Subject: Robotic lawn mower, 30,000 a year

Hello,

We supply garden machines to a large tool brand. Its buyers reopen our price every year, and they now want a robotic lawn mower that needs no boundary wire. Please design one that we can build for €390 ex works in the first year, with room to come down 3% a year after that.

It has to mow a 1,500 m² lawn once within a 12-hour day, recharging itself as needed. It should run 2 hours on a charge, at 18 V and a mean draw of 45 W. Gardens have banks of up to 50%. The cut should be at least 200 mm wide, and the owner sets its height anywhere from 25 to 55 mm, to the nearest 5. Along a wall, no more than 35 mm of grass may stay uncut on at least one side of the machine.

It parks in our existing dock, whose garage takes a machine 750 mm long, 470 wide and 300 high. The dock charges at 21 V and 3.5 A through two upright contacts at the nose. They stand 114 mm apart, about 165 mm above the ground, and grip metal 1.5 mm thick. One person carries the mower, so 14 kg at most.

Owners will hose it down: IPX5. It must meet EN 50636-2-107. The blades must stop within 2 seconds when someone presses stop or lifts the machine by any edge, and it must notice a collision from any side. An owner must be able to change the battery with one screwdriver, without uncovering the electronics.

Our trade is plastic housings and their assembly. We have no gear cutting, and our bench presses stop at 10 kN.

Regards,
Purchasing and Product Planning

# The design

**Getting up the bank**

I budget 12 kg, or 118 N. A 50% bank is 26.6°, so the slope pulls back with 118 × sin 26.6° = 53 N. Grass adds perhaps a tenth of the wheel load, 11 N. The wheels must push with about 64 N.

The first choice is which wheels drive. I estimate the centre of mass 125 mm behind the front axle and 131 above the floor, with the rear wheel 365 behind that axle. Nose up on the bank, the rear then carries 118 × (125 cos + 131 sin) / 365 = 55 N and the front pair 50 N. Driving only the front would need a grip of 64/50 = 1.3, and only the rear 1.2. Wet grass gives neither. With every wheel driven it is 0.6. Four driven wheels would do it too, but they scrub the turf in turns. I take three: two 210 mm wheels in front and one steered 124 mm wheel behind.

The front gearmotors give 3 N m each, 29 N at the tread. The rear hub motor gives 2.5 N m, 40 N. That makes 97 N against 64. At 41 rpm the front wheels run at 0.45 m/s.

If the whole weight pushes sideways on one front wheel, the shaft sees 118 N × 105 mm = 12.4 N m. Its bearings sit 18 mm apart between middles and take 690 N each, well within a 6001's static rating of about 2.4 kN. The flatted 10 mm stub, beside its M5 hole, reaches about 150 MPa; 303 stainless yields at 190 or more. Fatigue at its sharp shoulder is still to be worked out.

Three wheels always touch the ground, so the front axle wouldn't have to rock. I still let it give 3.1°, 10 mm at the wheel, to soften a hard knock on one side. Two coil springs centre it, and rubber buffers stop it.

The rear wheel steers 90° each way, so the mower can turn about the middle of its front axle. Twisting a 44 mm tyre under 55 N takes roughly 55 × 11 mm = 0.6 N m. A 0.9 N m worm gearmotor through a 17:51 pair gives about 2.5. We can't cut gears, so both are moulded: the gear in acetal, the pinion in glass-filled nylon. The stem runs in two 6804 bearings 16.5 mm apart. A side push of 55 N at the ground, 166 mm below the lower one, loads them with 550 to 610 N, about a quarter of their static rating. The fork is die-cast aluminium, because the axle nuts clamp across it and nylon would creep.

**Cutting, and cutting beside a wall**

The main disc sits between the axles and carries six pivoting blades that sweep 220 mm. A 60 W motor turns it directly at 2,800 rpm. Each blade pulls outward with only about 20 N and swings back when it meets a stone.

That disc stops 103 mm short of the flank. I could shift it sideways, but blades so near the flank must be shut in below as well, and a closed basket would choke the main cut. So a small two-blade disc trims the right edge from inside its own basket. It reaches to 27 mm from the widest point. The basket's slots are 4 mm wide, and the blades stay 10 mm behind them. Slots of 6 mm would pass more grass, but there ISO 13857 asks 20 mm for children from the age of 3; behind 4 mm it asks 2. The bars between them are 3.5 mm wide, which leaves 53% open.

Both discs hang on one deck, so one setting serves both. A motor could set the height, but that would be a seventh motor with its driver. At €390 a knob under the hatch wins. It turns a stepped cam with nine lands, 5 mm apart, from 20 to 60 mm.

The deck also floats upward over bumps. Its front skids meet the ground about 175 mm ahead of the guide rods. Plain bushes spanning the carrier's 45 mm would jam once friction passed 45 / (2 × 175) = 0.13, which dirty plastic on steel does. Hence four linear ball bushings on two 8 mm rods. A rubber bellows closes the tub round the moving motor.

**A top that feels**

A bumper switch would notice the nose but not a lift at the tail. Instead, the whole top (shell, bumper, skirt, panel and camera pod) floats on four rubber posts. It gives 4 mm in a bump and rises 8 mm before it carries the chassis. Two magnets on it pass four Hall sensors inside the sealed lid, so this sensing needs no opening in the lid. A lift or the red stop bar drops the motor relays, which brake the motors electrically.

The front wheels must not touch a wall before the top has given its 4 mm. A flat wall that rests on skirt and bumper passes 211.7 mm from the mower's middle line at the hubs, and 210.6 at the front edges of the wheel covers. Less 4, that leaves 207.7 and 206.6. Domed hub caps would reach 212.5 and touch first. So the covers are nearly flat and end at 206.2, and the caps are sunk into them and end at 207.0, with almost 2 mm left over the wheel screws. The caps' legs reach down beside the rim's hub, to stay long enough to bend. When the axle is fully rocked, a cover's edge leans out to 210.6 and meets the wall after only 1.1 mm of give. A bump may then go unnoticed, so taller buffers must hold the axle under 0.6°, and bumps must be tested in that position too. The 0.4 mm left at the level covers' edges also needs a tolerance sum.

For wire-free guidance, the pod holds a stereo and time-of-flight camera, with the satellite antenna on top under a plain plastic cap.

**Where the battery goes**

Two hours at 45 W is 90 Wh: ten 18650 cells, 18 V and 5 Ah. Inside the tub, a change would mean removing the top's 8 screws and the lid's 16, and the deck fills the underside between the axles. The free place is between front axle and bumper. The pack stands there on edge in its own bay, which opens downward behind four screws and a silicone seal. At a steady 3.5 A a charge would take 1.4 hours; the current tapers off toward the end, so I count 2.

**What each piece is made of**

At 30,000 a year, moulds pay. A thermoformed shell would be cheaper to tool, but it would need 24 screw bosses glued on. Most outer pieces are ASA, which stands sunlight. Bumper and skirt are PP, which takes knocks. Tub and lid are glass-filled PP, cheaper than nylon and dry of water. Glass-filled nylon goes where the loads are higher, as in the axle, cutter carrier, discs and guards. Shafts are turned stainless, flat brackets stamped steel. Both discs use the same hub design, and both front drives are the same unit.

Motors, bearings, camera, computer, battery and connectors are bought. The front wheel motors, the edge motor and the top plug into six sealed M12 sockets, with slack for rocking, height and float. The rear wheel's cable runs up a duct on the fork and through the stem's 11 mm bore.

**Putting it together**

Bearings go onto bare shafts, or are pressed by both rings at once, so no press force passes through balls or gearmotors. The tightest fit is the fork on the stem's knurl; I estimate just under 7 kN, to be tried on your 10 kN press. Steering, axle and deck go into the tub from above and below, and the skirt is laid round it before the deck's guard shuts it in. Then come main board, seal and lid, the wheels, and the top, which is plugged in, set on its posts and screwed from below. The battery goes in last, the same way the owner changes it.

**Check against the brief**

- Size: 680 × 426 × 260 mm, in a garage of 750 × 470 × 300. Met.
- Mass: 12 kg is my budget, against 14 allowed. Not shown until the pieces' weights are added up.
- Two hours at 45 W and 18 V: the pack gives exactly 90 Wh when new, with no margin for ageing, and the charging diode keeps it just short of full. It needs cells of higher capacity. To be tested.
- 1,500 m² in a day: 0.45 m/s with 200 mm of useful width, less a fifth for turning, is about 520 m² a charge. Three runs and two charges take some ten hours. To be tested with the run time.
- 50% bank: the pull is met, 97 N against 64. Grip is to be tested.
- Cutting width: 220 mm, for at least 200. Met.
- Cutting height: 20 to 60 mm in steps of 5, on both discs, for 25 to 55. Met.
- Uncut strip: 27 mm with the right flank touching the wall. That leaves 8 mm for steering error, and the basket's slots must pass enough grass, so it is to be tested.
- Dock contacts: 1.5 mm fins, 114 mm apart, with tips about 173 mm up for contacts at 165. Met.
- Battery change: four screws, one screwdriver, electronics stay shut. Met.
- Collision from any side: not met where a flat wall meets the right flank near the tail, not shown at the front wheels with the axle rocked, otherwise to be tested.
- No boundary wire: camera and satellite receiver are drawn, their guidance is to be tested.
- Lift sensing, the 2-second stop, IPX5 and EN 50636-2-107: to be tested.
- No gear cutting: met. Press limit: to be tested.
- €390 and the yearly reductions: not costed; a priced parts list must come before release.

Some weak spots stay open, and one must go first: the edge basket stands outside the skirt. Nose down on the bank, the rear wheel carries only about 17 N, so steering then leans on the speed difference of the front wheels, which must be tried there. The comb in front of the main disc has gaps of about 12 mm: it is there for feet, not fingers. Closer gaps wouldn't change that: the disc is open below, as on other robotic mowers, and a hand can reach under the guard to the blades. So a yellow label on the antenna's cap warns to keep hands and children away while the mower runs. The hazard remains, and the guard must be judged against EN 50636-2-107; if it fails, its wall must reach lower. The edge basket's slots keep out a child's fingers only up to 4 mm, so their drawn width must shrink by the moulding tolerance. They must then be tested for how much grass still gets through. Toward the tail the skirt curves inward, and the basket stands about 1 mm outside it. A flat wall that closes in toward the tail at 5 to 7° touches the basket first, and the bump may go unnoticed. The skirt must reach at least 4 mm beyond the basket there; its curve, and how it then meets the shell, have to be worked out. And a main-board repair still means taking off top and lid.

The model that follows doesn't yet have the wider skirt. That holds up its release, so please order no mould for the skirt, or for the shell that it meets, until the skirt is changed, and none for the basket until its slots have been tried in grass.

design.py (build123d, millimetres) builds the pieces and their assembly, and ends with product, the parts list, where each made piece names the folder of its shop programs. Its other words: bodies: what moves as one, the first standing still; joins: how the copies of a body hold; joints: a tree, each at 0 in the pose drawn; stops: copies that meet at the end of a range; couples: gears, screws, belts and cables; followers: pushed along until they touch; rolls: how it runs on the floor; springs: their two ends; cables: drawn only; order: each copy with the way it comes from, and how far; show: about six seconds of the product at work; along: threaded on before the wire is fixed; yearly: how many are made in a year; spec: the ratings, loads, sizes and flows of such a product; drives: what moves each axis; tools: tool points with their payload. Part 1 of 4:

FILE: design.py
"""Robotic lawn mower: two driven front wheels on a rocking axle, a steered and driven rear wheel
a floating six-blade disc and an edge disc. x runs across (+x is its left), y from nose to tail, z up."""
import math
from functools import cache
from itertools import accumulate

from build123d import *


def both(half):
    """Places or corners on the left, then their mirror images on the right."""
    return [*half, *((-p[0], *p[1:]) for p in reversed(half) if p[0])]


# ---- Screws and walls
WALL, SHELL_WALL, CHASSIS_WALL = 2.5, 3.0, 3.0
PILOT, BOSS, CLEAR = 3.1, 8.0, 4.3  # for 3.9 mm thread-forming screws
SMALL_PILOT, SMALL_BOSS, SMALL_CLEAR = 2.3, 6.0, 3.3  # for 2.9 mm thread-forming screws
LEAST_DRAFT = 0.6
WELL = 9.0  # bore of a deep screw well
VENT_HOLE, PORT_HOLE, SWITCH_HOLE = 12.0, 16.2, 19.2  # snap-in vent, M12 panel socket with an M16 x 1.5 thread, 19 mm panel switch

# ---- Axes
WHEEL_R, TYRE_W, WHEEL_X = 105.0, 37.0, 185.5  # front wheels; the axle is at y = 0
ROLL = 3.1  # the front axle rocks so many degrees each way, 10 mm at the wheel
REAR_Y, REAR_R, REAR_W, STEER = 365.0, 62.0, 44.0, 90.0  # rear wheel
DISC_Y, BLADE_CIRCLE_R, BLADES = 165.0, 83.5, 6  # sweeps 220
EDGE_AT, EDGE_CIRCLE_R = (-131.0, 297.0), 28.0  # edge disc, on the main disc's deck, under the right skirt
CUT_Z, CUT_TRAVEL, FLOAT = 40.0, 20.0, 22.0  # blades at 40, set 20 to 60, free to rise to 62
KNOB_Y, KNOB_TURN, KNOB_STEPS = 252.0, 140.0, 9  # height knob: degrees each way, a step for each 5 mm
BUMP, LIFT = 4.0, 8.0  # the top, with bumper and skirt, gives way so far all round, and rises so far before it carries the chassis

# ---- Shell, nose and bumper
ARCH_R, SHELL_FOOT_Z = 111.0, 125.0
BUMPER_TOP, BUMPER_FOOT, BUMPER_END, BUMPER_LIP = 114.5, 74.0, -111.0, 1.2
SEAM = [(0, 137), (50, 137.5), (90, 138.5), (120, 141), (146, 151), (170, 166), (184, 176), (197, 182), (225, 187)]
LIGHT_FOOT = [(0, 130), (60, 130), (120, 131), (150, 133), (169, 139), (178, 152), (187, 178)]
NOSE_END = -72.0  # the seam runs out into the wheel arch
FIN_X, FIN_T, FIN_FOOT_Z = 57.0, 1.5, 140.0
FIN_SLOT, FIN_FLOOR = ((-188, 146), (-146, 170)), -2.6  # its two ends on the bonnet, y and z, and its floor
FIN_SCREWS = [(x - 12, -165) for x in (FIN_X, -FIN_X)]
BUMPER_WELLS = both([(25, -170, 143), (112, -146, 143), (156, -120, 164)])  # x, y and top
NOSE_SCREWS, NOSE_TAB_Z = both([(62, -179), (134, -138)]), BUMPER_TOP + 0.35
LAMPS = both([(92, -166)])
POSTS = both([(138, -10, 191), (144, 300, 209)])  # rubber posts that carry the floating top: x, y and their sockets' height
SOCKET_PITCH, SOCKET_D, SOCKET_ROOF, POST_D, POST_NECK, CUP_Z = 14.0, 20.0, 10.0, 14.0, 11.0, 187.0
LIFT_BOSSES, LIFT_CONES = both([(110, -104.5)]), both([(136, 350)])  # on shell and skirt; they rise against the tub's flange
BRIDGE_Y, BRIDGE_Z = (140.0, 170.0), 254.5
MAGNETS, MAGNET_Z = both([(88, 150)]), 234.0  # bump and lift magnets

# ---- Skirt
SKIRT_FOOT, SKIRT_TOP, SKIRT_FRONT, SKIRT_LEAN = 65.0, 121.0, 106.5, 6.5
SKIRT_WELLS, SKIRT_WELL_Z = both([(180, 160), (170, 215), (140, 373)]), 190.0  # screwed up to the shell
SKIRT_CORES = (17, 23, 27, 27, 23, 17)  # the shell's bosses for them are cored up to its wall
BRUSH_X, BRUSH_Y, BRUSH_PITCH = 182.0, 128.0, 8.0

# ---- Top panel, hatch, stop bar and camera pod
BAY = both([(75.5, 177.5, 19), (65, 372, 14), (0, 397, 120)])  # the bay under hatch and stop bar
BAY_Z = 242.5  # its floor
HATCH = both([(71.5, 182, 21), (62.5, 350, 2), (37, 334, 8)])
HINGE_Y, HINGE_Z, HINGE_X, HATCH_OPEN = 187.5, 253.5, 36.0, 92.0
HATCH_RESTS, REST_Z = both([(56, 326)]), 247.8
STOP = both([(36, 337, 8), (60, 352, 3), (60.5, 369, 9), (0, 393, 110)])
STOP_POSTS, STOP_SWITCHES, STOP_TRAVEL, STOP_GAP = both([(38, 358)]), both([(13, 362)]), 2.5, 0.7
KEYPAD_Y, STOP_LEADS, HARNESS_Z = 308.0, (0.0, 349.0), 234.5
SWITCH_Y, SWITCH_TRAVEL = 197.0, 2.5  # the main switch stands on the lid and is reached under the hatch
RAIN_AT, RAIN_Z = (-85.0, 250.0), 252.0
POD = both([(74, -117, 24), (62, 14, 8)])
POD_FOOT, POD_TOP, POD_DRAFT = 185.0, 246.0, 1.5
POD_POCKET, POD_POCKET_Z = both([(60, -108, 14), (56, -22, 6)]), 195.5
POD_WELLS, POD_WELL_Z = both([(49, -90), (46, -36)]), 228.0
HOOD_SCREWS = both([(34, -92), (44, -6)])
CAMERA_SCREWS, CAMERA_Z = both([(24, -60)]), 232.0
WINDOW = both([(53, -20, 13), (45, 20, 12)])  # about the middle of the pod's face
WINDOW_Z, LENS_X, LENS_Z, EYE_X, EYE_Z = 221.0, 30.0, -6.0, 6.5, 10.0
HOOD_TOP, CAP_Z, ANTENNA_Y, ANTENNA_Z = 258.0, 258.0, -8.0, 250.0
CAP = both([(44, -41, 17), (44, 43, 17)])
PANEL_PEGS = both([(60, 155)])  # locate the panel on the shell's bridge
CAMERA_LEAD_X = 15.0

# ---- Chassis
TUB = both([(112, -82, 20), (112, 412, 45)])
RIM_Z, FLANGE_Z, FLANGE_W = 160.0, 154.5, 16.0
FRONT_FLOOR, BELLY, REAR_FLOOR, BELLY_FRONT, BELLY_REAR = 136.0, 84.0, 145.0, 43.0, 287.0  # undersides
LIFT_STOP_Z = FLANGE_Z - LIFT
LID_FRONT, LID_TOP, LID_PEAK = 188.0, 229.0, 238.5
LID_SCREWS = both([(55, -93), (123, -52), (123, 55), (123, 160), (123, 235), (123, 322), (107, 407), (35, 423)])
DOME_R, DOME_Z, DOME_SCREW_R = 53.0, 126.0, 47.0  # the well round the cutter's bellows
RODS, ROD_D, ROD_FOOT, ROD_TOP = both([(42, 219)]), 8.0, 90.0, 235.0
CAM_Z = 122.0
HANGER_Y, HANGER_X, HANGER_FOOT = 32.5, 32.0, 4.5
SPRINGS, BUFFERS = both([(85, -34)]), both([(68, 0)])
BOARD_Z, BOARD_SCREWS = 153.0, both([(88, -30), (88, 62)])
SENSOR_Z, SENSOR_Y = 219.0, 132.0
SENSOR_SCREWS = both([(62, SENSOR_Y)])
WHEEL_PORTS, EDGE_PORT = both([(92, -62)]), (-82.0, 388.0)  # sockets for both wheel motors and the edge motor
LID_PORTS, NOSE_PORT = both([(78, -40)]), (-15.0, -62.0)  # sockets for the camera, the keypad and the nose
NOSE_PLUG_TURN, NOSE_LEADS = 15.0, (-97.0, -72.0)  # the nose plug points to the right and a little ahead; its leads pass the battery at this x and y
VENT_AT, LID_SPRUE, TUB_SPRUE = (70.0, 372.0), (0.0, 148.0), (0.0, 98.0)

# ---- Battery bay, ahead of the axle and open downward
BATTERY_Y, BATTERY_Z, BATTERY = -105.5, 87.0, (140.0, 40.0, 58.0)  # the pack stands on edge
BATTERY_PORT, BATTERY_NOOK = (21.0, -67.0), (15.0, 11.0)  # its socket in the tub's floor, and the seal's distance beside and behind that
BATTERY_ROOM, BATTERY_PLAY, EAR_REACH = 5.5, 0.4, 10.0  # from the pack to the seal and to its ribs, and from the seal to the screws
BATTERY_FLOOR, BATTERY_RIM, BATTERY_GROOVE, BATTERY_TONGUE = BATTERY_Z - 2, FRONT_FLOOR - 7, FRONT_FLOOR - 4.5, FRONT_FLOOR - 2
GROOVE_W, GROOVE_LIP, TONGUE_W, BATTERY_SEAL_H = 3.6, 1.7, 2.8, 3.2
INLET_HOLE, INLET_PANEL, INLET_NOSE, INLET_TAIL, INLET_PLUG = (14.0, 7.2), 2.0, 9.0, 8.0, 8.0  # Micro-Fit 3.0 panel socket and plug, 6 ways

# ---- Front axle, along x from its middle
MOTOR_D, MOTOR_BACK, MOTOR_FACE, MOTOR_LEAD_X = 42.0, 28.0, 122.0, 45.0
AXLE_BEARINGS, AXLE_SEAL, AXLE_END = (142.0, 160.0), 170.5, 179.5
SHAFT_D, SHAFT_START, SHAFT_FLATS, SHAFT_END, SET_SCREWS_X = 12.0, 128.0, 181.0, 198.5, (131.5, 137.5)
STUB_D, STUB_AF, INSERT_AF, INSERT_FLANGE = 10.0, 8.5, 14.0, (19.0, 2.0)  # the shaft's end, and the wheel's steel centre
SEAT = 0.01  # bearing seats are k5: so much over the bearing's bore
AXLE_SCREWS = [(x, s * y) for x, y in both([(17, 29), (62, 29), (108, 29), (166, 22)]) for s in (1, -1)]
AXLE_DRAINS = both([(22, 0)])
COVER_SCREW_R, COVER_PHASE = 52.0, 45.0

# ---- Steering
MODULE, GEAR_TEETH, PINION_TEETH, THINNED = 1.5, 51, 17, 0.15
PINION_Y = REAR_Y - MODULE * (GEAR_TEETH + PINION_TEETH) / 2
FORK_X, FORK_LEG, CROWN_Z = 36.0, 4.0, 138.5
DUCT_SCREWS = both([(6.8, 105)])  # y and z on the fork's left leg
STEM_FOOT, STEM_COLLAR, STEM_TOP = 141.0, 153.0, 205.0
STEM_SEAL, STEM_BEARINGS, GEAR_Z, GEAR_W = 155.0, (162.5, 179.0), 191.0, 9.0
PINION_FOOT, PINION_TOP = 187.0, 200.0
BRACKET_Z, BRACKET_POSTS = 184.5, [(-34, PINION_Y), (52, PINION_Y + 27)]
STEER_MOTOR_SCREWS = [(x, y) for x in (-12, 28) for y in (-14, 14)]
READER_Y, READER_Z = REAR_Y + 31, 180.0

# ---- Cutter deck at the 40 mm setting
HUB_Z, HUB_H, HUB_SCREW_R, HUB_SET_Z = 51.0, 9.0, 12.0, 54.7
CAN_Z, CAN_SCREW_R, CARRIER_Z, CARRIER_TOP = 68.5, 19.0, 159.0, 204.0
ROD_BORE, LIFTER_FOOT = 8.3, 130.0  # the lifter's bores run greased
BUSHING_D, BUSHING_L = 15.0, 17.0  # the carrier runs on four linear ball bushings LM8SUU
GUARD_WALL, ROOF_Z, GUARD_R, GUARD_FOOT = 3.0, 57.0, 115.0, 33.0  # the main guard's wall reaches 7 below the blades
VISOR, RUNNER_PITCH, RUNNERS, ARM_HALF = 28.0, 15.0, 14, 69.0  # skids in front, and the arm that carries the edge cutter
EDGE_FLOOR, EDGE_SCREW_R, EDGE_MOTOR_L, EDGE_ROOM = 71.0, 15.0, 45.0, 34.0
BASKET_R, BASKET_FOOT, BASKET_SCREW_R, BASKET_EARS = 66.0, 29.5, 71.0, (0, 115, 270)
SLOT, SLOT_PITCH, SLOTS = 4.0, 7.5, 15  # ISO 13857, from the age of 3: a slot of 4 asks 2 to the blades, which keep 10 away; 6 would ask 20
LIMITER_D, LIMITER_FLANGE = 6.0, 0.8  # steel sleeves take the squeeze of the motor screws
NOSE_Z, RAMP_R, LAND = 151.0, 19.5, 12.0  # the lifter's nose rests on a level land of the cam, so many degrees long
KNOB_Z, KNOB_FOOT, DETENT_R = 236.0, 216.0, 21.0
KNOB_SETTINGS = [KNOB_TURN * (2 * k / (KNOB_STEPS - 1) - 1) for k in range(KNOB_STEPS)]


# ---- Features
CUT, KEEP = Mode.SUBTRACT, Mode.INTERSECT
SIDE = Plane.YZ  # sketch in y and z, extruded along x
FRONT = Plane.XZ  # sketch in x and z, extruded toward the nose


def slope(degrees):
    return math.tan(math.radians(degrees))


def pairs(rows):
    return list(zip(rows, rows[1:]))


def oblong(x0, y0, x1, y1, r=0):
    return [(x0, y0, r), (x1, y0, r), (x1, y1, r), (x0, y1, r)]


def polar(r, degrees):
    return r * math.cos(math.radians(degrees)), r * math.sin(math.radians(degrees))


def circle_of(r, count, first=0):
    return [polar(r, first + 360 * k / count) for k in range(count)]


def outline(corners, by=0.0, z=0.0):
    """A closed outline through corners (x, y, radius), anticlockwise, drawn inward by a distance."""
    spots, arcs = [Vector(c[0], c[1], z) for c in corners], []
    for k, corner in enumerate(corners):
        come, go = (spots[k] - spots[k - 1]).normalized(), (spots[(k + 1) % len(spots)] - spots[k]).normalized()
        turn = math.atan2(come.cross(go).Z, come.dot(go))
        left = Vector(0, 0, 1).cross(come + go).normalized()
        tip = spots[k] + left * (by / math.cos(turn / 2))
        r = max(corner[2] - by * math.copysign(1, turn), 0.3) if len(corner) > 2 and corner[2] else 0
        leg, rise = r * abs(math.tan(turn / 2)), math.copysign(r / math.cos(turn / 2) - r, turn)
        arcs.append((tip - come * leg, tip + left * rise, tip + go * leg) if r else (tip,))
    edges = []
    for arc, following in pairs([*arcs, arcs[0]]):
        edges += [Edge.make_three_point_arc(*arc)] if len(arc) > 1 else []
        edges.append(Edge.make_line(arc[-1], following[0]))
    return Wire(edges)


def flank(foot, head):
    """The drafted face between an outline's edge and the same edge further up: a plane, or a cone at a round corner."""
    if foot.geom_type == GeomType.LINE:
        return Face(Wire.make_polygon([foot @ 0, foot @ 1, head @ 1, head @ 0]))
    if math.dist(*((e.arc_center.X, e.arc_center.Y) for e in (foot, head))) > 1e-6:
        return Face.make_surface_from_curves(foot, head)
    way = (foot @ 0 - foot.arc_center).cross(foot % 0)
    return Face.revolve(Edge.make_line(foot @ 0, head @ 0), math.degrees(foot.length / foot.radius), Axis(foot.arc_center, way))


class Pad(BasePartObject):
    """An outline extruded from base to top; it narrows toward top by its draft."""

    def __init__(self, corners, base, top, draft=1.0, by=0.0, on=Plane.XY, mode=Mode.ADD):
        foot = outline(corners, by, base)
        if draft:
            head = outline(corners, by + abs(top - base) * slope(draft), top)
            solid = Solid(Shell([Face(foot), Face(head), *map(flank, foot.edges(), head.edges())]))
        else:
            solid = Solid.extrude(Face(foot), (0, 0, top - base))
        super().__init__(on.from_local_coords(solid), mode=mode)


class Turned(BasePartObject):
    """A profile of (radius, z, corner radius) revolved about the plane's normal."""

    def __init__(self, profile, on=Plane.XY, mode=Mode.ADD):
        solid = Solid.revolve(Plane.XZ.from_local_coords(Face(outline(profile))), 360, Axis.Z)
        super().__init__(on.from_local_coords(solid), mode=mode)


class Boss(Turned):
    """A round boss, d across at its tip, that widens toward its root by its draft."""

    def __init__(self, d, root, tip, draft=1.0, on=Plane.XY, mode=Mode.ADD):
        super().__init__([(0, root), (d / 2 + abs(tip - root) * slope(draft), root), (d / 2, tip), (0, tip)], on, mode)


class Rod(Boss):
    """A plain cylinder between two heights."""

    def __init__(self, d, start, end, on=Plane.XY, mode=Mode.ADD):
        super().__init__(d, start, end, 0, on, mode)


class Bore(Turned):
    """A hole from its mouth to its end, d across there, with a lead-in chamfer and draft if given."""

    def __init__(self, d, mouth, end, lead=0.0, draft=0.0, on=Plane.XY):
        way, r = math.copysign(1, end - mouth), d / 2 + abs(end - mouth) * slope(draft)
        lip = [(r + lead, mouth), (r, mouth + way * lead)] if lead else [(r, mouth)]
        super().__init__([(0, mouth), *lip, (d / 2, end), (0, end)], on, CUT)


class Pilot(Bore):
    """The drafted hole for a thread-forming screw."""

    def __init__(self, mouth, end, small=False):
        d = (SMALL_PILOT if small else PILOT) + 0.1 - 2 * abs(end - mouth) * slope(LEAST_DRAFT)
        super().__init__(d, mouth, end, 0.3 if small else 0.4, LEAST_DRAFT)


class Rib(Pad):
    """A rib from a to b in plan, t thick at its root."""

    def __init__(self, a, b, root, tip, t=2.0, draft=0.5, mode=Mode.ADD):
        side = Vector(a[1] - b[1], b[0] - a[0]).normalized() * (t / 2)
        corners = [Vector(a) - side, Vector(b) - side, Vector(b) + side, Vector(a) + side]
        super().__init__([(c.X, c.Y) for c in corners], root, tip, draft, mode=mode)


def d_section(d, flat):
    """A shaft's or hole's section with one flat, flat from the axis, facing +x."""
    half = math.sqrt(d * d / 4 - flat * flat)
    return Face(Wire([Edge.make_three_point_arc((flat, half), (-d / 2, 0), (flat, -half)), Edge.make_line((flat, -half), (flat, half))]))


class Dee(BasePartObject):
    """A D-shaped shaft or hole between two heights; it widens from start by its draft."""

    def __init__(self, d, flat, start, end, mode=Mode.ADD, draft=0.0):
        grow, foot = abs(end - start) * slope(draft), d_section(d, flat).moved(Pos(0, 0, start))
        head = d_section(d + 2 * grow, flat + grow).moved(Pos(0, 0, end))
        solid = Solid.make_loft([foot.outer_wire(), head.outer_wire()], True) if draft else Solid.extrude(foot, (0, 0, end - start))
        super().__init__(solid, mode=mode)

# ---- The skin: character lines of the left half, each from the nose (x = 0) round to the tail
PANEL_LINE = [(0, -139, 176), (32, -137, 177), (55, -132, 179), (72, -124, 181), (84, -112, 185), (93, -94, 193),
              (98, -68, 204), (101, -35, 216), (104, 2, 227), (107, 48, 238), (109, 106, 247), (108, 170, 251),
              (105, 240, 251), (99, 310, 248), (92, 360, 244), (76, 384, 243), (42, 399, 244), (0, 404, 244)]
SPINE_LINE = [(0, -178, 155), (44, -175, 155), (77, -169, 155), (97, -159, 156), (105, -140, 165), (109, -112, 177),
              (114, -78, 192), (120, -38, 208), (125, 2, 221), (127, 47, 232), (129, 106, 241), (130, 170, 245),
              (127, 240, 245), (121, 312, 242), (112, 368, 238), (91, 398, 237), (50, 415, 238), (0, 420, 238)]
VALLEY_LINE = [(0, -189, 149), (47, -186, 149), (83, -178, 150), (105, -167, 151), (116, -146, 160), (124, -115, 173),
               (134, -80, 186), (141, -40, 203), (146, 1, 214), (150, 46, 223), (152, 106, 228), (149, 170, 235),
               (144, 240, 236), (136, 313, 235), (123, 372, 233), (99, 405, 232), (54, 423, 233), (0, 428, 233)]
FENDER_LINE = [(0, -199, 142), (50, -195, 142), (88, -185, 143), (112, -174, 146), (130, -158, 157), (151, -131, 177),
               (171, -94, 200), (184, -46, 222), (187, 0, 229), (184, 46, 227), (174, 106, 220), (168, 172, 222),
               (160, 240, 225), (149, 315, 226), (135, 376, 226), (107, 412, 225), (58, 430, 226), (0, 435, 226)]
BELT_LINE = [(0, -202, 136), (51, -198, 136), (91, -188, 137), (119, -172, 139), (143, -153, 147), (171, -123, 166),
             (194, -90, 187), (200, -48, 211), (200, 0, 224), (199, 46, 218), (199, 106, 199), (188, 172, 205),
             (176, 240, 210), (161, 316, 214), (144, 380, 215), (113, 418, 215), (62, 437, 215), (0, 442, 215)]
FACET_LINE = [(0, -202, 130), (52, -198, 130), (93, -188, 130), (123, -171, 131), (152, -152, 133), (182, -124, 143),
              (207, -90, 170), (209, -50, 205), (209, 0, 219), (209, 48, 208), (208, 106, 150), (195, 172, 149),
              (184, 240, 153), (171, 318, 157), (153, 383, 160), (120, 424, 160), (66, 443, 160), (0, 448, 160)]
LIP_LINE = [(0, -201, 123), (52, -197, 123), (94, -187, 123), (125, -171, 124), (155, -153, 125), (187, -127, 128),
            (210, -93, 135), (211, -50, 150), (211, 0, 155), (211, 50, 150), (210, 106, 139), (199, 172, 140),
            (189, 240, 141), (176, 318, 143), (159, 385, 143), (124, 428, 143), (68, 448, 143), (0, 453, 143)]
FOOT_PLAN = [(0, -199), (52, -195), (94, -185), (126, -170), (157, -155), (190, -129), (212, -94), (213, -50), (213, 0),
             (213, 50), (212, 106), (201, 172), (191, 240), (178, 318), (161, 386), (126, 430), (69, 450), (0, 455)]
TUCK = 14  # the skin runs on so far under the top panel, before the shell's opening is cut
BOND = 0.18  # the glue line between them
SKIN_FOOT = 112  # the skin runs down to here; the pieces are trimmed above it
# For each line, the stations at which it is a sharp crease; elsewhere the skin runs smoothly over it.
CROWNED = (1, 2, 3)  # the bands over the shoulders and wheel arches
CREASES = [(), range(5, 18), range(4, 10), range(0, 10), range(10, 18), range(10, 18), range(10, 18), ()]
STATIONS = [0, 45, 80, 105, 131, 166, 207, 252, 296, 343, 404, 470, 539, 613, 673, 721, 775, 831]  # mm along a line
# Crown of the top panel on the centre line (y, z), and its radius across.
CROWN = [(-160, 174), (-119, 194), (-60, 220), (-15, 235), (25, 245), (100, 256), (200, 260), (300, 256), (360, 252), (420, 247.5)]
CROWN_R = 1200
BUMPER_PLAN = [(0, -220), (46, -217), (88, -207), (126, -192), (163, -168), (191, -145), (208, -126), (212, -100),
               (205, -60), (110, -30), (0, -30)]
SKIRT_PLAN = [(0, 40), (120, 40), (212, 60), (213, 106), (205, 202), (197, 288), (191, 350), (178, 398), (138, 439),
              (72, 456), (0, 460)]


def line(points, along):
    """A smooth half line that crosses the centre plane squarely."""
    return Edge.make_spline([Vector(p) for p in points], [Vector(1, 0, 0), Vector(-1, 0, 0)], parameters=along, scale=False)


def hull(bands, along=STATIONS):
    """A symmetric solid: each band of lines is lofted, and the first and last lines, both level, are capped."""
    sides = [Shell.make_loft([Wire([line(row, along)]) for row in band]).face() for band in bands]
    rims = [line(row, along) for row in (bands[0][0], bands[-1][-1])]
    caps = [Face(Wire([rim, rim.mirror(Plane.YZ)])) for rim in rims]
    return Solid(Shell(sides + [side.mirror(Plane.YZ) for side in sides] + caps))


def heading(row, k):
    """The direction of a line at its station k."""
    if k in (0, len(row) - 1):
        return Vector(-1 if k else 1, 0, 0)
    here = Vector(row[k])
    return ((Vector(row[k + 1]) - here).normalized() + (here - Vector(row[k - 1])).normalized()).normalized()


def inset(row, by, rise=0.0, z=None):
    """A line moved inward in plan, and raised or laid level at z."""
    moved = [Vector(p) + Vector(0, 0, 1).cross(heading(row, k)).normalized() * by for k, p in enumerate(row)]
    return [Vector(p.X, p.Y, p.Z + rise if z is None else z) for p in moved]


def run(plan):
    return [0, *accumulate(math.dist(a, b) for a, b in pairs(plan))]


def plan_hull(plan, steps):
    """A solid on a plan outline, through steps of (inset, z)."""
    return hull(pairs([inset(plan, by, z=z) for by, z in steps]), run(plan))


def tucked(by, rise=0.0):
    """The panel's line, carried on inward along the shell's slope."""
    return [Vector(p) + (Vector(p) - Vector(q)).normalized() * by + Vector(0, 0, rise) for p, q in zip(PANEL_LINE, SPINE_LINE)]


@cache
def skin_bands(depth):
    """The skin, depth below its outside, as crowned bands between its character lines."""
    rows = [tucked(TUCK), SPINE_LINE, VALLEY_LINE, FENDER_LINE, BELT_LINE, FACET_LINE, LIP_LINE, inset(FOOT_PLAN, 0, z=SKIN_FOOT)]
    rows = [[Vector(p) for p in row] for row in rows]
    lines, crowns = [[] for _ in rows], [[] for _ in rows[1:]]
    for k in range(len(STATIONS)):
        normals = [(b[k] - a[k]).cross(heading(a, k) + heading(b, k)).normalized() for a, b in pairs(rows)]
        beside = list(zip([normals[0], *normals], [*normals, normals[-1]]))
        across = [rows[min(i + 1, len(rows) - 1)][k] - rows[max(i - 1, 0)][k] for i in range(len(rows))]
        turns = [0 if k in CREASES[i] else (b - a).dot(across[i].normalized()) / 2 for i, (a, b) in enumerate(beside)]
        for i, (a, b) in enumerate(beside):
            lines[i].append(rows[i][k] - (a + b) * (depth / (1 + a.dot(b))))
        for i, normal in enumerate(normals):
            bulge = (rows[i + 1][k] - rows[i][k]).length * (turns[i] + turns[i + 1]) / 8
            crowns[i].append((lines[i][k] + lines[i + 1][k]) / 2 + normal * bulge)
    lines[-1] = inset(FOOT_PLAN, depth, z=SKIN_FOOT - depth)
    return [(a, crowns[i], b) if i in CROWNED else (a, b) for i, (a, b) in enumerate(pairs(lines))]


@cache
def skin(depth=0.0):
    """The whole body as one solid; the middle of its top lies under the top panel."""
    bands = skin_bands(depth)
    middle = [Vector(p[0] / 4, 130 + (p[1] - 130) * 0.6, 215 - depth) for p in PANEL_LINE]
    return hull([(middle, bands[0][0]), *bands])


@cache
def crown(depth=0.0):
    """All that lies below the top panel's crown, less depth."""
    ridge = Edge.make_spline([Vector(0, y, z - depth) for y, z in CROWN])
    half = 130
    sag = half ** 2 / (2 * CROWN_R)
    sections = []
    for k in range(13):
        top = ridge.position_at(k / 12)
        left, right = top + Vector(half, 0, -sag), top + Vector(-half, 0, -sag)
        feet = [Vector(p.X, p.Y, 140 - depth) for p in (right, left)]
        sections.append(Wire([Edge.make_three_point_arc(left, top, right), *(Edge.make_line(a, b) for a, b in pairs([right, *feet, left]))]))
    return Solid.make_loft(sections)


@cache
def panel_block(depth=0.0):
    """The top panel's chamfered outline; its crown is cut from it."""
    low = inset(PANEL_LINE, 30 - 2 * depth, z=160 - depth)
    rim = [tucked(5.5, BOND), inset(PANEL_LINE, 0, rise=BOND)] if not depth else [inset(PANEL_LINE, depth, rise=-1)]
    return hull(pairs([low, *rim, inset(PANEL_LINE, 7 + depth, rise=15), inset(PANEL_LINE, 14 + depth, z=280 + depth)]))


# ---- Shell, nose, light band and bumper
def front_band(upper, lower, grow=0.0, draft=0.0):
    """What lies between two symmetric curves (x, z), seen from the front, from the nose back to the wheel arches.
    With a draft it narrows forward from the line of the nose."""
    def section(y):
        curves = [Edge.make_spline([Vector(x, y, z + side * (grow + (y + 197 - x * x / 400) * slope(draft))) for x, z in both(half[::-1])])
                  for half, side in ((upper, 1), (lower, -1))]
        return Wire(curves + [Edge.make_line(curves[0] @ k, curves[1] @ k) for k in (0, 1)])

    return Solid.make_loft([section(-230), section(NOSE_END)], True) if draft else Solid.extrude(Face(section(-260)), (0, 260 + NOSE_END, 0))


def below_seam(gap=0.0, draft=0.0):
    return front_band(SEAM, [(0, 100), (SEAM[-1][0], 100)], gap, draft)


def light_window(gap=0.0, draft=0.0):
    return front_band([(0, 190), (LIGHT_FOOT[-1][0] + gap, 190)], [(x + gap * (x > 160), z) for x, z in LIGHT_FOOT], gap, draft)


def arches(grow=0.0):
    """The openings for the two front wheels."""
    return [Solid.make_cylinder(ARCH_R + grow, 90, Plane((x, 0, WHEEL_R), z_dir=(x, 0, 0))) for x in (180, -180)]


def fin_plane(x, rise):
    """The bonnet's slope at a charging fin, so much above the surface."""
    (y0, z0), (y1, z1) = FIN_SLOT
    return Plane((x, (y0 + y1) / 2, (z0 + z1) / 2 + rise), (1, 0, 0), (0, z0 - z1, y1 - y0))


def fin_oval():
    half = math.dist(*FIN_SLOT) / 2
    return oblong(-5.8, -half, 5.8, half, 5.5)


def fin_pocket(x, grow, top, bottom):
    """A slot on the bonnet's slope, between two heights above it."""
    wires = [fin_plane(x, rise).from_local_coords(outline(fin_oval(), by)) for rise, by in ((bottom, 0.4 - grow), (top, -grow))]
    return Solid.make_loft(wires, ruled=True)


def make_fin_liner():
    """The black floor of a fin's slot, which takes the rub of the dock's contact."""
    with BuildPart() as liner:
        Pad([(x, y + 0.8 * (y < 0), r) for x, y, r in fin_oval()], 0, 1.4, 3, 0.55)
        Pad(oblong(-FIN_T / 2 - 0.2, -18, FIN_T / 2 + 0.2, 20), 0, 1.4, -1, mode=CUT)
    return liner.part


def socket_screws():
    return [(x, y + s * SOCKET_PITCH, z) for x, y, z in POSTS for s in (1, -1)]


def shell_opening():
    return hull([(inset(PANEL_LINE, 11, z=165), inset(PANEL_LINE, 2, z=262))])


def bridge(thick, drop=0.0):
    """The section of the strap that ties the shell's flanks together under the top panel."""
    top = both([(108, BRIDGE_Z - 5.6 - drop), (30, BRIDGE_Z - drop)])
    return top + [(x, z - thick) for x, z in reversed(top)]


def make_shell():
    with BuildPart() as bosses:
        for x, y, z, cored in [*((*well, 13) for well in BUMPER_WELLS), *((x, y, LIFT_STOP_Z, 29) for x, y in LIFT_BOSSES),
                               *((x, y, SKIRT_WELL_Z, cored) for (x, y), cored in zip(SKIRT_WELLS, SKIRT_CORES))]:
            with Locations((x, y)):
                Boss(BOSS, z + 60, z, LEAST_DRAFT)
                Pilot(z, z + cored)
        with Locations(FIN_SCREWS):
            Boss(BOSS, 170, FIN_FOOT_Z + FIN_T)
            Pilot(FIN_FOOT_Z + FIN_T, 157)
        for x, y, z in socket_screws():
            with Locations((x, y)):
                Boss(SMALL_BOSS, 245, z + 3, 0.5)
                Pilot(z + 3, z + 12, small=True)
        for x in (FIN_X, -FIN_X):
            add(fin_pocket(x, 2.5, 0, -5.5))
    with BuildPart() as room:
        add(skin(SHELL_WALL))
        add(bosses.part, mode=CUT)
    with BuildPart() as shell:
        add(skin())
        add(room.part, mode=CUT)
        add([shell_opening(), below_seam(0.2), *arches()], mode=CUT)
        Pad(oblong(-230, 0, 230, 480), 100, SHELL_FOOT_Z, 0, mode=CUT)
        for x in (FIN_X, -FIN_X):
            add(fin_pocket(x, 0, 6, FIN_FLOOR), mode=CUT)
            Pad(oblong(x - 1.1, -183, x + 1.1, -150), 180, 135, 0, mode=CUT)
        Pad(bridge(SHELL_WALL), -BRIDGE_Y[0], -BRIDGE_Y[1], 0, on=FRONT)
        with Locations(MAGNETS):
            Boss(13.5, BRIDGE_Z - 5.8, MAGNET_Z)
            Bore(10.2, MAGNET_Z, MAGNET_Z + 5, 0.3, LEAST_DRAFT)
            Bore(8.5, MAGNET_Z, BRIDGE_Z - 7.2, draft=LEAST_DRAFT)
        with Locations(PANEL_PEGS):
            Bore(4.3, BRIDGE_Z, BRIDGE_Z - 6)
    return shell.part


def make_nose_panel():
    with BuildPart() as tabs:
        for x, y in NOSE_SCREWS:
            Pad(oblong(x - 8.5, BUMPER_TOP, x + 8.5, NOSE_TAB_Z + WALL + 0.38), 36 - y, -6 - y, LEAST_DRAFT, on=FRONT)
            Pad(oblong(x - CLEAR / 2, y - CLEAR / 2, x + CLEAR / 2, y + 12, 2), 110, 120, 0, mode=CUT)
        add(skin(2), mode=KEEP)
    with BuildPart() as nose:
        add(below_seam(-0.2, -1))
        front = FOOT_PLAN[0][1]
        Pad([(front - 9, 90), (0, 90), (0, BUMPER_TOP - front * slope(LEAST_DRAFT)), (front - 9, BUMPER_TOP - 0.1)], -230, 230, 0, on=SIDE, mode=CUT)
        add([light_window(0.1), *arches()], mode=CUT)
        add(skin(), mode=KEEP)
        add(skin(SHELL_WALL), mode=CUT)
        add(tabs.part)
    return nose.part


def make_light_band():
    with BuildPart() as flange:  # lies behind the nose panel
        add(front_band([(x, z - 2) for x, z in SEAM[:5]], [(0, 123), (SEAM[4][0], 123)]))
        add(skin(SHELL_WALL + 0.1), mode=KEEP)
    with BuildPart() as band:
        add(below_seam(-0.1, 2))
        add(light_window(-0.1, 2), mode=KEEP)
        add(skin(0.5), mode=KEEP)
        add(flange.part)
        add(skin(SHELL_WALL + 1.7), mode=CUT)
    return band.part


def bumper_body(depth=0.0):
    """The bumper's outside behind its lip, or its inside at a depth."""
    by = BUMPER_LIP + depth
    steps = [(by, BUMPER_FOOT - depth), (by + 1, 112 - depth * 0.6), (depth * 0.3 + 6, BUMPER_TOP - depth)]
    with BuildPart() as body:
        add(plan_hull(BUMPER_PLAN, steps))
        Pad(oblong(-230, BUMPER_END - depth, 230, 0), 60, 120, -1, mode=CUT)
    return body.part


def bumper_lip():
    """A raised band over the mouth, which runs down to a bead along the foot at each side."""
    with BuildPart() as lip:
        add(plan_hull(BUMPER_PLAN, [(0, BUMPER_FOOT), (1, 112)]))
        Pad(both([(230, 60), (230, BUMPER_FOOT + 2.5), (135, BUMPER_FOOT + 2.5), (88, 108)]), 260, -BUMPER_END + 0.5, 0, on=FRONT, mode=KEEP)
    return lip.part


def bumper_heel(grow=0.0):
    """The bevel under each end."""
    return Pad([(BUMPER_END - 24, BUMPER_FOOT - 2), (BUMPER_END + 4, BUMPER_FOOT - 2), (BUMPER_END + 4, BUMPER_FOOT + 6)], -230, 230, 0, -grow,
               on=SIDE, mode=Mode.PRIVATE)


def bumper_mouth(grow=0.0):
    """The bumper is raised in the middle, to let the grass in."""
    return Pad(both([(158, 60), (133, 75), (100, 94, 12)]), 260, 160, 0, -grow, on=FRONT, mode=Mode.PRIVATE)


BUMPER_BAY = both([(70, -156, 40), (138, -122, 10), (138, -60)])  # behind its shelf


def screw_well(floor, top, clear=CLEAR, bore=WELL):
    """A hollow column that takes a screw up to a boss above."""
    Boss(bore + 4, floor - 1, top)
    Bore(bore, floor - WALL - 1, top - WALL, draft=1)
    Bore(clear, top - WALL, top)


def make_bumper():
    with BuildPart() as bumper:
        add([bumper_body(), bumper_lip()])
        add([bumper_body(WALL), bumper_mouth(), bumper_heel()], mode=CUT)
        Pad(BUMPER_BAY, 60, 120, 0.5, mode=CUT)
        for x, y, z in BUMPER_WELLS:
            with Locations((x, y)):
                screw_well(BUMPER_TOP, z)
        with Locations(NOSE_SCREWS + LAMPS):
            Boss(BOSS, BUMPER_TOP - 1, BUMPER_TOP - 14)
            Boss(BOSS - 1, BUMPER_TOP - 1, NOSE_TAB_Z)
            Pilot(NOSE_TAB_Z, BUMPER_TOP - 12)
    return bumper.part


def skirt_body(depth=0.0):
    """The skirt's outside, or its inside at a depth."""
    steps = [(depth, SKIRT_FOOT - depth), (depth + 4, 111.5 - depth * 0.5), (depth * 0.3 + 16, SKIRT_TOP - depth)]
    with BuildPart() as body:
        add(plan_hull(SKIRT_PLAN, steps))
        front = [(SKIRT_FRONT + depth + (z - SKIRT_FOOT) * slope(SKIRT_LEAN), z) for z in (55, 125)]  # leans away from the tyres
        Pad([(0, 55), *front, (0, 125)], -230, 230, 0, on=SIDE, mode=CUT)
    return body.part


SKIRT_BAY = both([(128, 90), (128, 120, 8), (112 + BUMP, 128, 8), (112 + BUMP, 345, 20), (75, 440, 60)])  # meets the tub in a bump


def skirt_arch(grow=0.0):
    """Lets the edge cutter rise with the deck."""
    y = EDGE_AT[1] + 3
    return Pad([(y - 52, 55), (y + 52, 55), (y + 46, 88, 8), (y - 46, 88, 8)], -215, -180, 0, -grow, on=SIDE, mode=Mode.PRIVATE)


def make_skirt():
    """Hangs on the shell, so that a bump or a lift at the flanks or the tail is sensed like one at the nose."""
    with BuildPart() as ribs:
        for x, y in LIFT_CONES:
            for s in (1, -1):
                Rib((x * 0.86, y + s * 12), (x * 1.5, y + s * 12), SKIRT_TOP, SKIRT_TOP - 11, 1.8)
    with BuildPart() as room:
        add(skirt_body(WALL))
        add(ribs.part, mode=CUT)
    with BuildPart() as skirt:
        add(skirt_body())
        add([room.part, skirt_arch()], mode=CUT)
        Pad(SKIRT_BAY, 55, 125, 0.5, mode=CUT)
        with Locations(SKIRT_WELLS):
            screw_well(SKIRT_TOP, SKIRT_WELL_Z)
        with Locations(LIFT_CONES):
            Boss(12, SKIRT_TOP - 1, LIFT_STOP_Z, 8)
            Bore(7.6, SKIRT_TOP - WALL - 1, LIFT_STOP_Z - WALL, draft=8)
        with Locations(brush_screws()):
            Boss(BOSS, SKIRT_TOP - 1, SKIRT_TOP - 14)
            Pilot(SKIRT_TOP, SKIRT_TOP - 12)
        with Locations(EDGE_AT):  # room for the edge motor
            Bore(58, SKIRT_TOP - WALL - 1, SKIRT_TOP, draft=1)
    return skirt.part


def brush_screws():
    return both([(BRUSH_X + s * BRUSH_PITCH, BRUSH_Y) for s in (1, -1)])


def make_brush():
    """Soft fingers, just clear of the lugs, that scrape off what builds up on the tread; x = 0 is its middle."""
    back = BRUSH_Y - 10
    with BuildPart() as brush:
        Pad(both([(15, SKIRT_TOP, 1), (12.2, 177, 1)]), -back, 4 - back, 0, on=FRONT)
        Pad(oblong(-14.5, SKIRT_TOP, 14.5, SKIRT_TOP + 4, 1), -back, -back - 17, 0, on=FRONT)
        for z in (128, 139, 150, 161, 172):
            tip = math.sqrt((WHEEL_R + 4) ** 2 - (z - WHEEL_R) ** 2) + 3
            with Locations([(x, 0, z) for x in (-9, -3, 3, 9)]):
                Boss(3.2, 1 - back, -tip, 2, on=FRONT)
        with Locations([(s * BRUSH_PITCH, BRUSH_Y) for s in (1, -1)]):
            Bore(CLEAR, SKIRT_TOP, SKIRT_TOP + 4)
    return brush.part


FIN = [(-182, FIN_FOOT_Z + 5), (-151, FIN_FOOT_Z + 5), (-151, 169, 2), (-163, 174, 3), (-182, 151, 2)]  # y and z
FIN_TAB = (-172, -158, 19)  # the foot's two edges and its reach


def make_fin():
    """A charging contact; x = 0 is its middle."""
    r, x, (y0, y1, reach) = FIN_T, FIN_T / 2, FIN_TAB
    with BuildPart() as fin:
        Pad(FIN, -x, x, 0, on=SIDE)
        Pad([(-reach, FIN_FOOT_Z), (x, FIN_FOOT_Z, 2 * r), (x, FIN_FOOT_Z + 6), (-x, FIN_FOOT_Z + 6), (-x, FIN_FOOT_Z + r, r),
             (-reach, FIN_FOOT_Z + r)], -y0, -y1, 0, on=FRONT)
        with Locations((FIN_SCREWS[0][0] - FIN_X, FIN_SCREWS[0][1])):
            Bore(CLEAR, FIN_FOOT_Z, FIN_FOOT_Z + r)
    return fin.part


def shell_post(socket_z, waist):
    """Drawn into the lid's ear by its tail. The top stands on it: it bends in a bump, and slides in its socket in a lift."""
    r, ear, top, neck = POST_D / 2, RIM_Z + CHASSIS_WALL, socket_z + SOCKET_ROOF, POST_NECK / 2
    with BuildPart() as post:
        Turned([(0, RIM_Z - 16), (2, RIM_Z - 16), (2, RIM_Z - 8), (neck + 1.5, RIM_Z - 1.5), (neck + 1.5, RIM_Z), (neck, RIM_Z), (neck, ear), (10, ear),
                (10, ear + 2), (waist, ear + 5, 3), (waist, socket_z - 13, 3), (r, socket_z - 10.5), (r, top - 2.5), (r - 2, top), (0, top)])
    return post.part


def make_front_post():
    return shell_post(POSTS[0][2], 5)


def make_rear_post():
    return shell_post(POSTS[1][2], 9)


def make_post_socket():
    """A cup over the post's top, screwed to the shell."""
    with BuildPart() as socket:
        Pad([(0, -22, 4), (14, 0, 10), (0, 22, 4), (-14, 0, 10)], 0, 3)
        Boss(SOCKET_D, 0, -9, LEAST_DRAFT)
        Turned([(0, 0), (9.5, 0), (9.2, SOCKET_ROOF), (7.2, SOCKET_ROOF + 2), (0, SOCKET_ROOF + 2)])
        Bore(POST_D + 0.4, -9, SOCKET_ROOF, 1.2, LEAST_DRAFT)
        with Locations((0, SOCKET_PITCH), (0, -SOCKET_PITCH)):
            Bore(SMALL_CLEAR, 0, 3)
    return socket.part


# ---- Top panel, hatch, stop bar and camera pod
def panel_pockets(grow=0.0):
    """The bay under the hatch, the pocket under the pod and the rain sensor's cup; grown, their backs."""
    with BuildPart() as pockets:
        Pad(BAY, 264, BAY_Z - grow, 2, -grow)
        Pad(POD_POCKET, 240, POD_POCKET_Z - grow, 1, -grow)
        with Locations(RAIN_AT):
            Pad(oblong(-6, -10, 6, 10, 3), 262, RAIN_Z - grow, 5, -grow * 0.7)
    return pockets.part


def rain_pins():
    return [(RAIN_AT[0], RAIN_AT[1] + y) for y in (-4, 4)]


def camera_way():
    """The opening at the back of the pod's pocket that the camera's plug passes and rain drains by."""
    return Pad(oblong(CAMERA_LEAD_X - 9, -33, CAMERA_LEAD_X + 9, -16, 1), POD_POCKET_Z - 6, 218, mode=Mode.PRIVATE)


def make_top_panel():
    floor, pocket = BAY_Z - WALL, POD_POCKET_Z - WALL
    with BuildPart() as backs:
        add(panel_pockets(WALL))
        with Locations(PANEL_PEGS):
            Boss(3.9, 262, BRIDGE_Z - 5)
    with BuildPart() as openings:  # the pockets with their holes, less what stands in them
        add([panel_pockets(), camera_way()])
        with Locations(POD_WELLS):
            Boss(11, POD_POCKET_Z, POD_WELL_Z, mode=CUT)
            Boss(7, pocket - 1, POD_WELL_Z - WALL)
            Rod(SMALL_CLEAR, POD_WELL_Z - WALL, POD_WELL_Z)
        with Locations(HATCH_RESTS):
            Boss(8.5, BAY_Z, REST_Z, mode=CUT)
            Rod(5.15, REST_Z - 2.7, REST_Z)
            Boss(4, floor - 1, REST_Z - 4.7)
        with Locations(STOP_SWITCHES):
            Pad(oblong(-8.4, -4.9, 8.4, 4.9, 1), BAY_Z, BAY_Z + 3, mode=CUT)
            Pad(oblong(-6.65, -3.15, 6.65, 3.15), BAY_Z, BAY_Z + 3, 0)
        for places, d, z in ((STOP_POSTS, SMALL_BOSS + 0.6, floor), (hinge_screws(), SMALL_CLEAR, floor), ([(0, KNOB_Y)], 60, floor),
                             ([(0, SWITCH_Y)], 23 + 2 * BUMP, floor), ([(0, KEYPAD_Y)], 17, floor), ([STOP_LEADS], 9, floor),
                             (rain_pins(), 2.95, RAIN_Z - WALL)):
            with Locations(places):
                Rod(d, z - 1, z + WALL + 1)
        with Locations((0, KNOB_Y)):
            for k, turn in enumerate(KNOB_SETTINGS):
                Rib(polar(31.5, turn - 90), polar(34 if k % 2 else 36, turn - 90), BAY_Z, BAY_Z - 0.4, 1, 0)
    with BuildPart() as room:
        add(panel_block(WALL))
        add(crown(WALL), mode=KEEP)
        add(backs.part, mode=CUT)
    with BuildPart() as panel:
        add(panel_block())
        add(crown(), mode=KEEP)
        add(room.part, mode=CUT)
        with Locations(RAIN_AT):  # the cowl behind the rain sensor
            Pad(oblong(-7, 10, 7, 16, 2.8), RAIN_Z + 2, RAIN_Z + 5, 20)
        add(openings.part, mode=CUT)
    return panel.part


def hinge_screws():
    return both([(HINGE_X, HINGE_Y + 11)])


def make_hatch():
    with BuildPart() as lugs:
        with Locations([(x + s * 4.1, 0, 0) for x in (HINGE_X, -HINGE_X) for s in (1, -1)]):
            Pad(oblong(-1.8, HINGE_Y - 4, 1.8, HINGE_Y + 4), 262, HINGE_Z - 4, 0.5)
        Bore(3.2, -60, 60, on=SIDE.shift_origin((0, HINGE_Y, HINGE_Z)))
        with Locations(HATCH_RESTS):
            Boss(8.5, 262, REST_Z)
            Bore(5.15, REST_Z, REST_Z + 2.7)
    with BuildPart() as room:
        add(crown(WALL - 0.3))
        add(lugs.part, mode=CUT)
    with BuildPart() as hatch:
        Pad(HATCH, 244, 264)
        add(crown(-0.3), mode=KEEP)
        add(room.part, mode=CUT)
    return hatch.part

def make_hinge_block():
    """Screwed to the bay's floor; x = 0 is its middle."""
    with BuildPart() as block:
        Pad(oblong(-4, HINGE_Y - 3.6, 4, HINGE_Y + 15, 1), BAY_Z, BAY_Z + WALL)
        Pad(oblong(-2.1, HINGE_Y - 3.4, 2.1, HINGE_Y + 3.4), BAY_Z + 1, HINGE_Z + 3.2, 0.8)
        Pad([(HINGE_Y - 4, BAY_Z), (HINGE_Y + 20, BAY_Z), (HINGE_Y + 20, HINGE_Z + 3.1), (HINGE_Y - 3.2, HINGE_Z + 3.1, 3)], -5, 5, 0, on=SIDE,
            mode=KEEP)
        Rib((0, HINGE_Y + 2), (0, HINGE_Y + 10), BAY_Z + 1, BAY_Z + 8, 2.6)
        Bore(2.95, -2.1, 2.1, 0.4, on=SIDE.shift_origin((0, HINGE_Y, HINGE_Z)))
        with Locations((0, HINGE_Y + 11)):
            Boss(SMALL_BOSS, BAY_Z + 1, BAY_Z + 9)
            Pilot(BAY_Z, BAY_Z + 9, small=True)
    return block.part


def stop_body(depth=0.0):
    steps = [(0, BAY_Z + STOP_TRAVEL - depth), (0.5, 254 - depth * 0.6), (4.5, 259.5 - depth)]
    return Solid.make_loft([outline(STOP, depth + by, z) for by, z in steps], True)


def make_stop_bar():
    with BuildPart() as bar:
        add(stop_body())
        add(stop_body(2), mode=CUT)
        with Locations(STOP_POSTS):
            Boss(SMALL_BOSS, 258, BAY_Z - WALL, 0.5)
            Pilot(BAY_Z - WALL, 256, small=True)
        for x, y in STOP_SWITCHES:
            Rib((x - 5, y), (x + 5, y), 258, BAY_Z + 10 + STOP_GAP)
    return bar.part


def pod_face():
    """The plane of the pod's front, at the middle of its window."""
    y = POD[0][1] + (WINDOW_Z - POD_FOOT) * slope(POD_DRAFT)
    return Plane((0, y, WINDOW_Z), (1, 0, 0), (0, -1, slope(POD_DRAFT)))


def pod_window():
    return Pad(WINDOW, 150, 110, 0, -0.03, on=FRONT.shift_origin((0, 0, WINDOW_Z)), mode=Mode.PRIVATE)


def make_camera_pod():
    with BuildPart() as pod:
        Pad(POD, POD_FOOT, POD_TOP, POD_DRAFT)
        Pad(POD, POD_FOOT, POD_TOP - WALL, POD_DRAFT, WALL, mode=CUT)
        add(crown(-0.1), mode=CUT)
        add(pod_window(), mode=CUT)
        for places, z in ((POD_WELLS, POD_WELL_Z), (CAMERA_SCREWS, CAMERA_Z)):
            with Locations(places):
                Boss(SMALL_BOSS, POD_TOP - 1, z)
                Pilot(z, POD_TOP - 2, small=True)
        with Locations(HOOD_SCREWS):
            Bore(SMALL_CLEAR, POD_TOP, POD_TOP - WALL)
        with Locations((0, ANTENNA_Y - 26)):
            Bore(6, POD_TOP, POD_TOP - WALL)
    return pod.part


def lens_places():
    """x, height and diameter of the two stereo lenses and the two time-of-flight windows."""
    return both([(LENS_X, LENS_Z, 16), (EYE_X, EYE_Z, 9)])


def make_bezel():
    """The pod's recessed face; z = 0 lies on the pod's front."""
    with BuildPart() as bezel:
        Pad(WINDOW, 0, 1.6, 20, -1.6)
        Pad(WINDOW, 0, -9.5, 0.5, 0.05)
        Pad(WINDOW, 1.6, -7, 10, 1.6, mode=CUT)
        Pad(oblong(-20, -18.5, 20, -15.8, 1), -7.5, -1, 3)
        for x, y, d in lens_places():
            with Locations((x, y)):
                Bore(d + 0.1, -7, -8)
                Bore(d - 2.5, -7, -9.5)
    return bezel.part


def hood_body(depth=0.0):
    """Three outlines, from the cheeks up to the flat top."""
    low = both([(76, -129, 7), (78.5, -92, 60), (73, -2, 4), (59, 11, 5), (59, 58, 25)])
    mid = both([(73, -128, 7), (76, -92, 60), (71, -3, 4), (57.5, 10, 5), (57.5, 57, 25)])
    top = both([(64, -117, 8), (66, -88, 60), (65, -15, 4), (55, -4, 5), (55, 54, 23)])
    sections = [outline(low, depth, 226 - depth), outline(mid, depth, 248 - depth * 0.3), outline(top, depth * 0.5, HOOD_TOP - depth)]
    return Solid.make_loft(sections, True)


def under_hood(grow=0.0):
    """The hood's lower edge, seen from the side."""
    return Pad([(-160, 200), (90, 200), (90, 255), (10, 248.5), (-3, 245), (-93, 233, 6), (-121, 245.5), (-160, 248)], -110, 110, 0, -grow,
               on=SIDE, mode=Mode.PRIVATE)


def make_hood():
    with BuildPart() as hood:
        add(hood_body())
        add([hood_body(WALL), under_hood()], mode=CUT)
        Pad(CAP, HOOD_TOP - 1, HOOD_TOP + 1.4, 25, -9.5)
        Pad(CAP, HOOD_TOP + 2, CAP_Z, 0, -0.2, mode=CUT)
        with Locations((0, ANTENNA_Y)):  # pocket for the antenna
            Pad(oblong(-27, -32, 27, 27, 4), HOOD_TOP - 1, ANTENNA_Z - 2)
            Pad(oblong(-25, -30, 25, 25, 2), CAP_Z, ANTENNA_Z, mode=CUT)
            with Locations((0, -26)):
                Bore(6, ANTENNA_Z, ANTENNA_Z - 2)
        with Locations(HOOD_SCREWS):
            Boss(SMALL_BOSS, HOOD_TOP - 1, POD_TOP)
            Pilot(POD_TOP, HOOD_TOP - 2, small=True)
    return hood.part


def make_antenna_cap():
    with BuildPart() as cap:
        Pad(CAP, CAP_Z, CAP_Z + 2.2, 5)
        Pad(CAP, CAP_Z + 2.2, CAP_Z + 1.6, 20, 2.4, mode=CUT)
    return cap.part


def make_warning_label():
    """Lies in the recess of the antenna's cap."""
    with BuildPart() as label:
        Pad(CAP, CAP_Z + 1.6, CAP_Z + 1.9, 0, 3)
    return label.part


# ---- Chassis: tub and lid
def tub_body(depth=0.0):
    """The tub's outside, or its inside at a depth: high floors over both axles and a deep belly between."""
    side = [(-100, FRONT_FLOOR), (BELLY_FRONT, FRONT_FLOOR, 2), (BELLY_FRONT + 2, BELLY, 7), (BELLY_REAR - 2, BELLY, 7),
            (BELLY_REAR, REAR_FLOOR, 2), (430, REAR_FLOOR), (430, 180), (-100, 180)]
    with BuildPart() as body:
        Pad(TUB, RIM_Z, BELLY - 5, 1.5, depth)
        Pad(side, -120, 120, 0, depth, on=SIDE, mode=KEEP)
        with Locations((0, DISC_Y)):
            Boss(2 * (DOME_R + depth), BELLY - 1, DOME_Z + depth, 1, mode=CUT)
        with Locations(EDGE_AT):
            Boss(2 * (EDGE_ROOM + depth), BELLY - 1, REAR_FLOOR + depth, 1, mode=CUT)
    return body.part


def screw_boss(root, tip, mouth, depth=11.5, small=False):
    """A boss with its pilot hole, which starts at mouth."""
    end = root if mouth == tip else tip
    Boss(SMALL_BOSS if small else BOSS, root, tip, LEAST_DRAFT)
    Pilot(mouth, mouth + math.copysign(depth, end - mouth), small)


def screw_column(underside, top, small=False):
    """A tall boss, cored out from under the floor."""
    depth = 10 if small else 13
    Boss(10, underside + 1, top - depth - 0.5)
    screw_boss(top - depth - 1, top, top, depth, small)
    Bore(5.5, underside, top - depth - WALL, draft=1)


def hanger_screws():
    return [(x, y) for x in (HANGER_X, -HANGER_X) for y in (HANGER_Y, -HANGER_Y)]


def battery_bay():
    """The middle line of the bay's seal: round the pack, and round the socket behind it."""
    x, front, rear = BATTERY[0] / 2 + BATTERY_ROOM, BATTERY_Y - BATTERY[1] / 2 - BATTERY_ROOM, BATTERY_Y + BATTERY[1] / 2 + BATTERY_ROOM
    left, right, back = BATTERY_PORT[0] + BATTERY_NOOK[0], BATTERY_PORT[0] - BATTERY_NOOK[0], BATTERY_PORT[1] + BATTERY_NOOK[1]
    return [(-x, front, 6), (x, front, 6), (x, rear, 6), (left, rear, 5), (left, back, 8), (right, back, 8), (right, rear, 5), (-x, rear, 6)]


def battery_ears():
    """The places of the cover's screws, each with its own x pointing outward: both ends, the front, and last behind the socket."""
    x, y = (size / 2 + BATTERY_ROOM for size in BATTERY[:2])
    sides = [(x, BATTERY_Y, 0), (-x, BATTERY_Y, 180), (0, BATTERY_Y - y, -90), (BATTERY_PORT[0], BATTERY_PORT[1] + BATTERY_NOOK[1], 90)]
    return [Pos(x, y) * Rot(0, 0, turn) * Pos(EAR_REACH, 0) for x, y, turn in sides]


def battery_roof():
    """The upper part of the bay, which hangs from the tub's flange; its wall ends in the tongue that presses the seal."""
    top, seat = FLANGE_Z + CHASSIS_WALL, BATTERY_Z + BATTERY[2]
    x, y = (size / 2 for size in BATTERY[:2])
    root = TONGUE_W / 2 + (FLANGE_Z - BATTERY_TONGUE) * slope(LEAST_DRAFT)
    with BuildPart() as roof:
        Pad(battery_bay(), FLANGE_Z, top, 1, -root)
        Pad(battery_bay(), FLANGE_Z, BATTERY_TONGUE, LEAST_DRAFT, -root)
        Pad(battery_bay(), BATTERY_TONGUE, FLANGE_Z, LEAST_DRAFT, TONGUE_W / 2, mode=CUT)
        with Locations(battery_ears()[:-1]):
            Pad(oblong(-EAR_REACH - 5, -5, 5, 5, 4), FLANGE_Z, top)
            Rib((-EAR_REACH - BATTERY_ROOM + BATTERY_PLAY, 0), (-3, 0), FLANGE_Z, FRONT_FLOOR + 1)
            screw_boss(FLANGE_Z, FRONT_FLOOR, FRONT_FLOOR, FLANGE_Z - FRONT_FLOOR)
        with Locations(both([(x / 2, BATTERY_Y)])):  # cradles that the pack is pressed into
            Rib((0, -y - BATTERY_ROOM), (0, y + BATTERY_ROOM), FLANGE_Z, FRONT_FLOOR + 1)
            Pad(oblong(-3, -y - BATTERY_PLAY - 0.1, 3, y + BATTERY_PLAY + 0.1), FRONT_FLOOR, seat, LEAST_DRAFT, mode=CUT)
    return roof.part
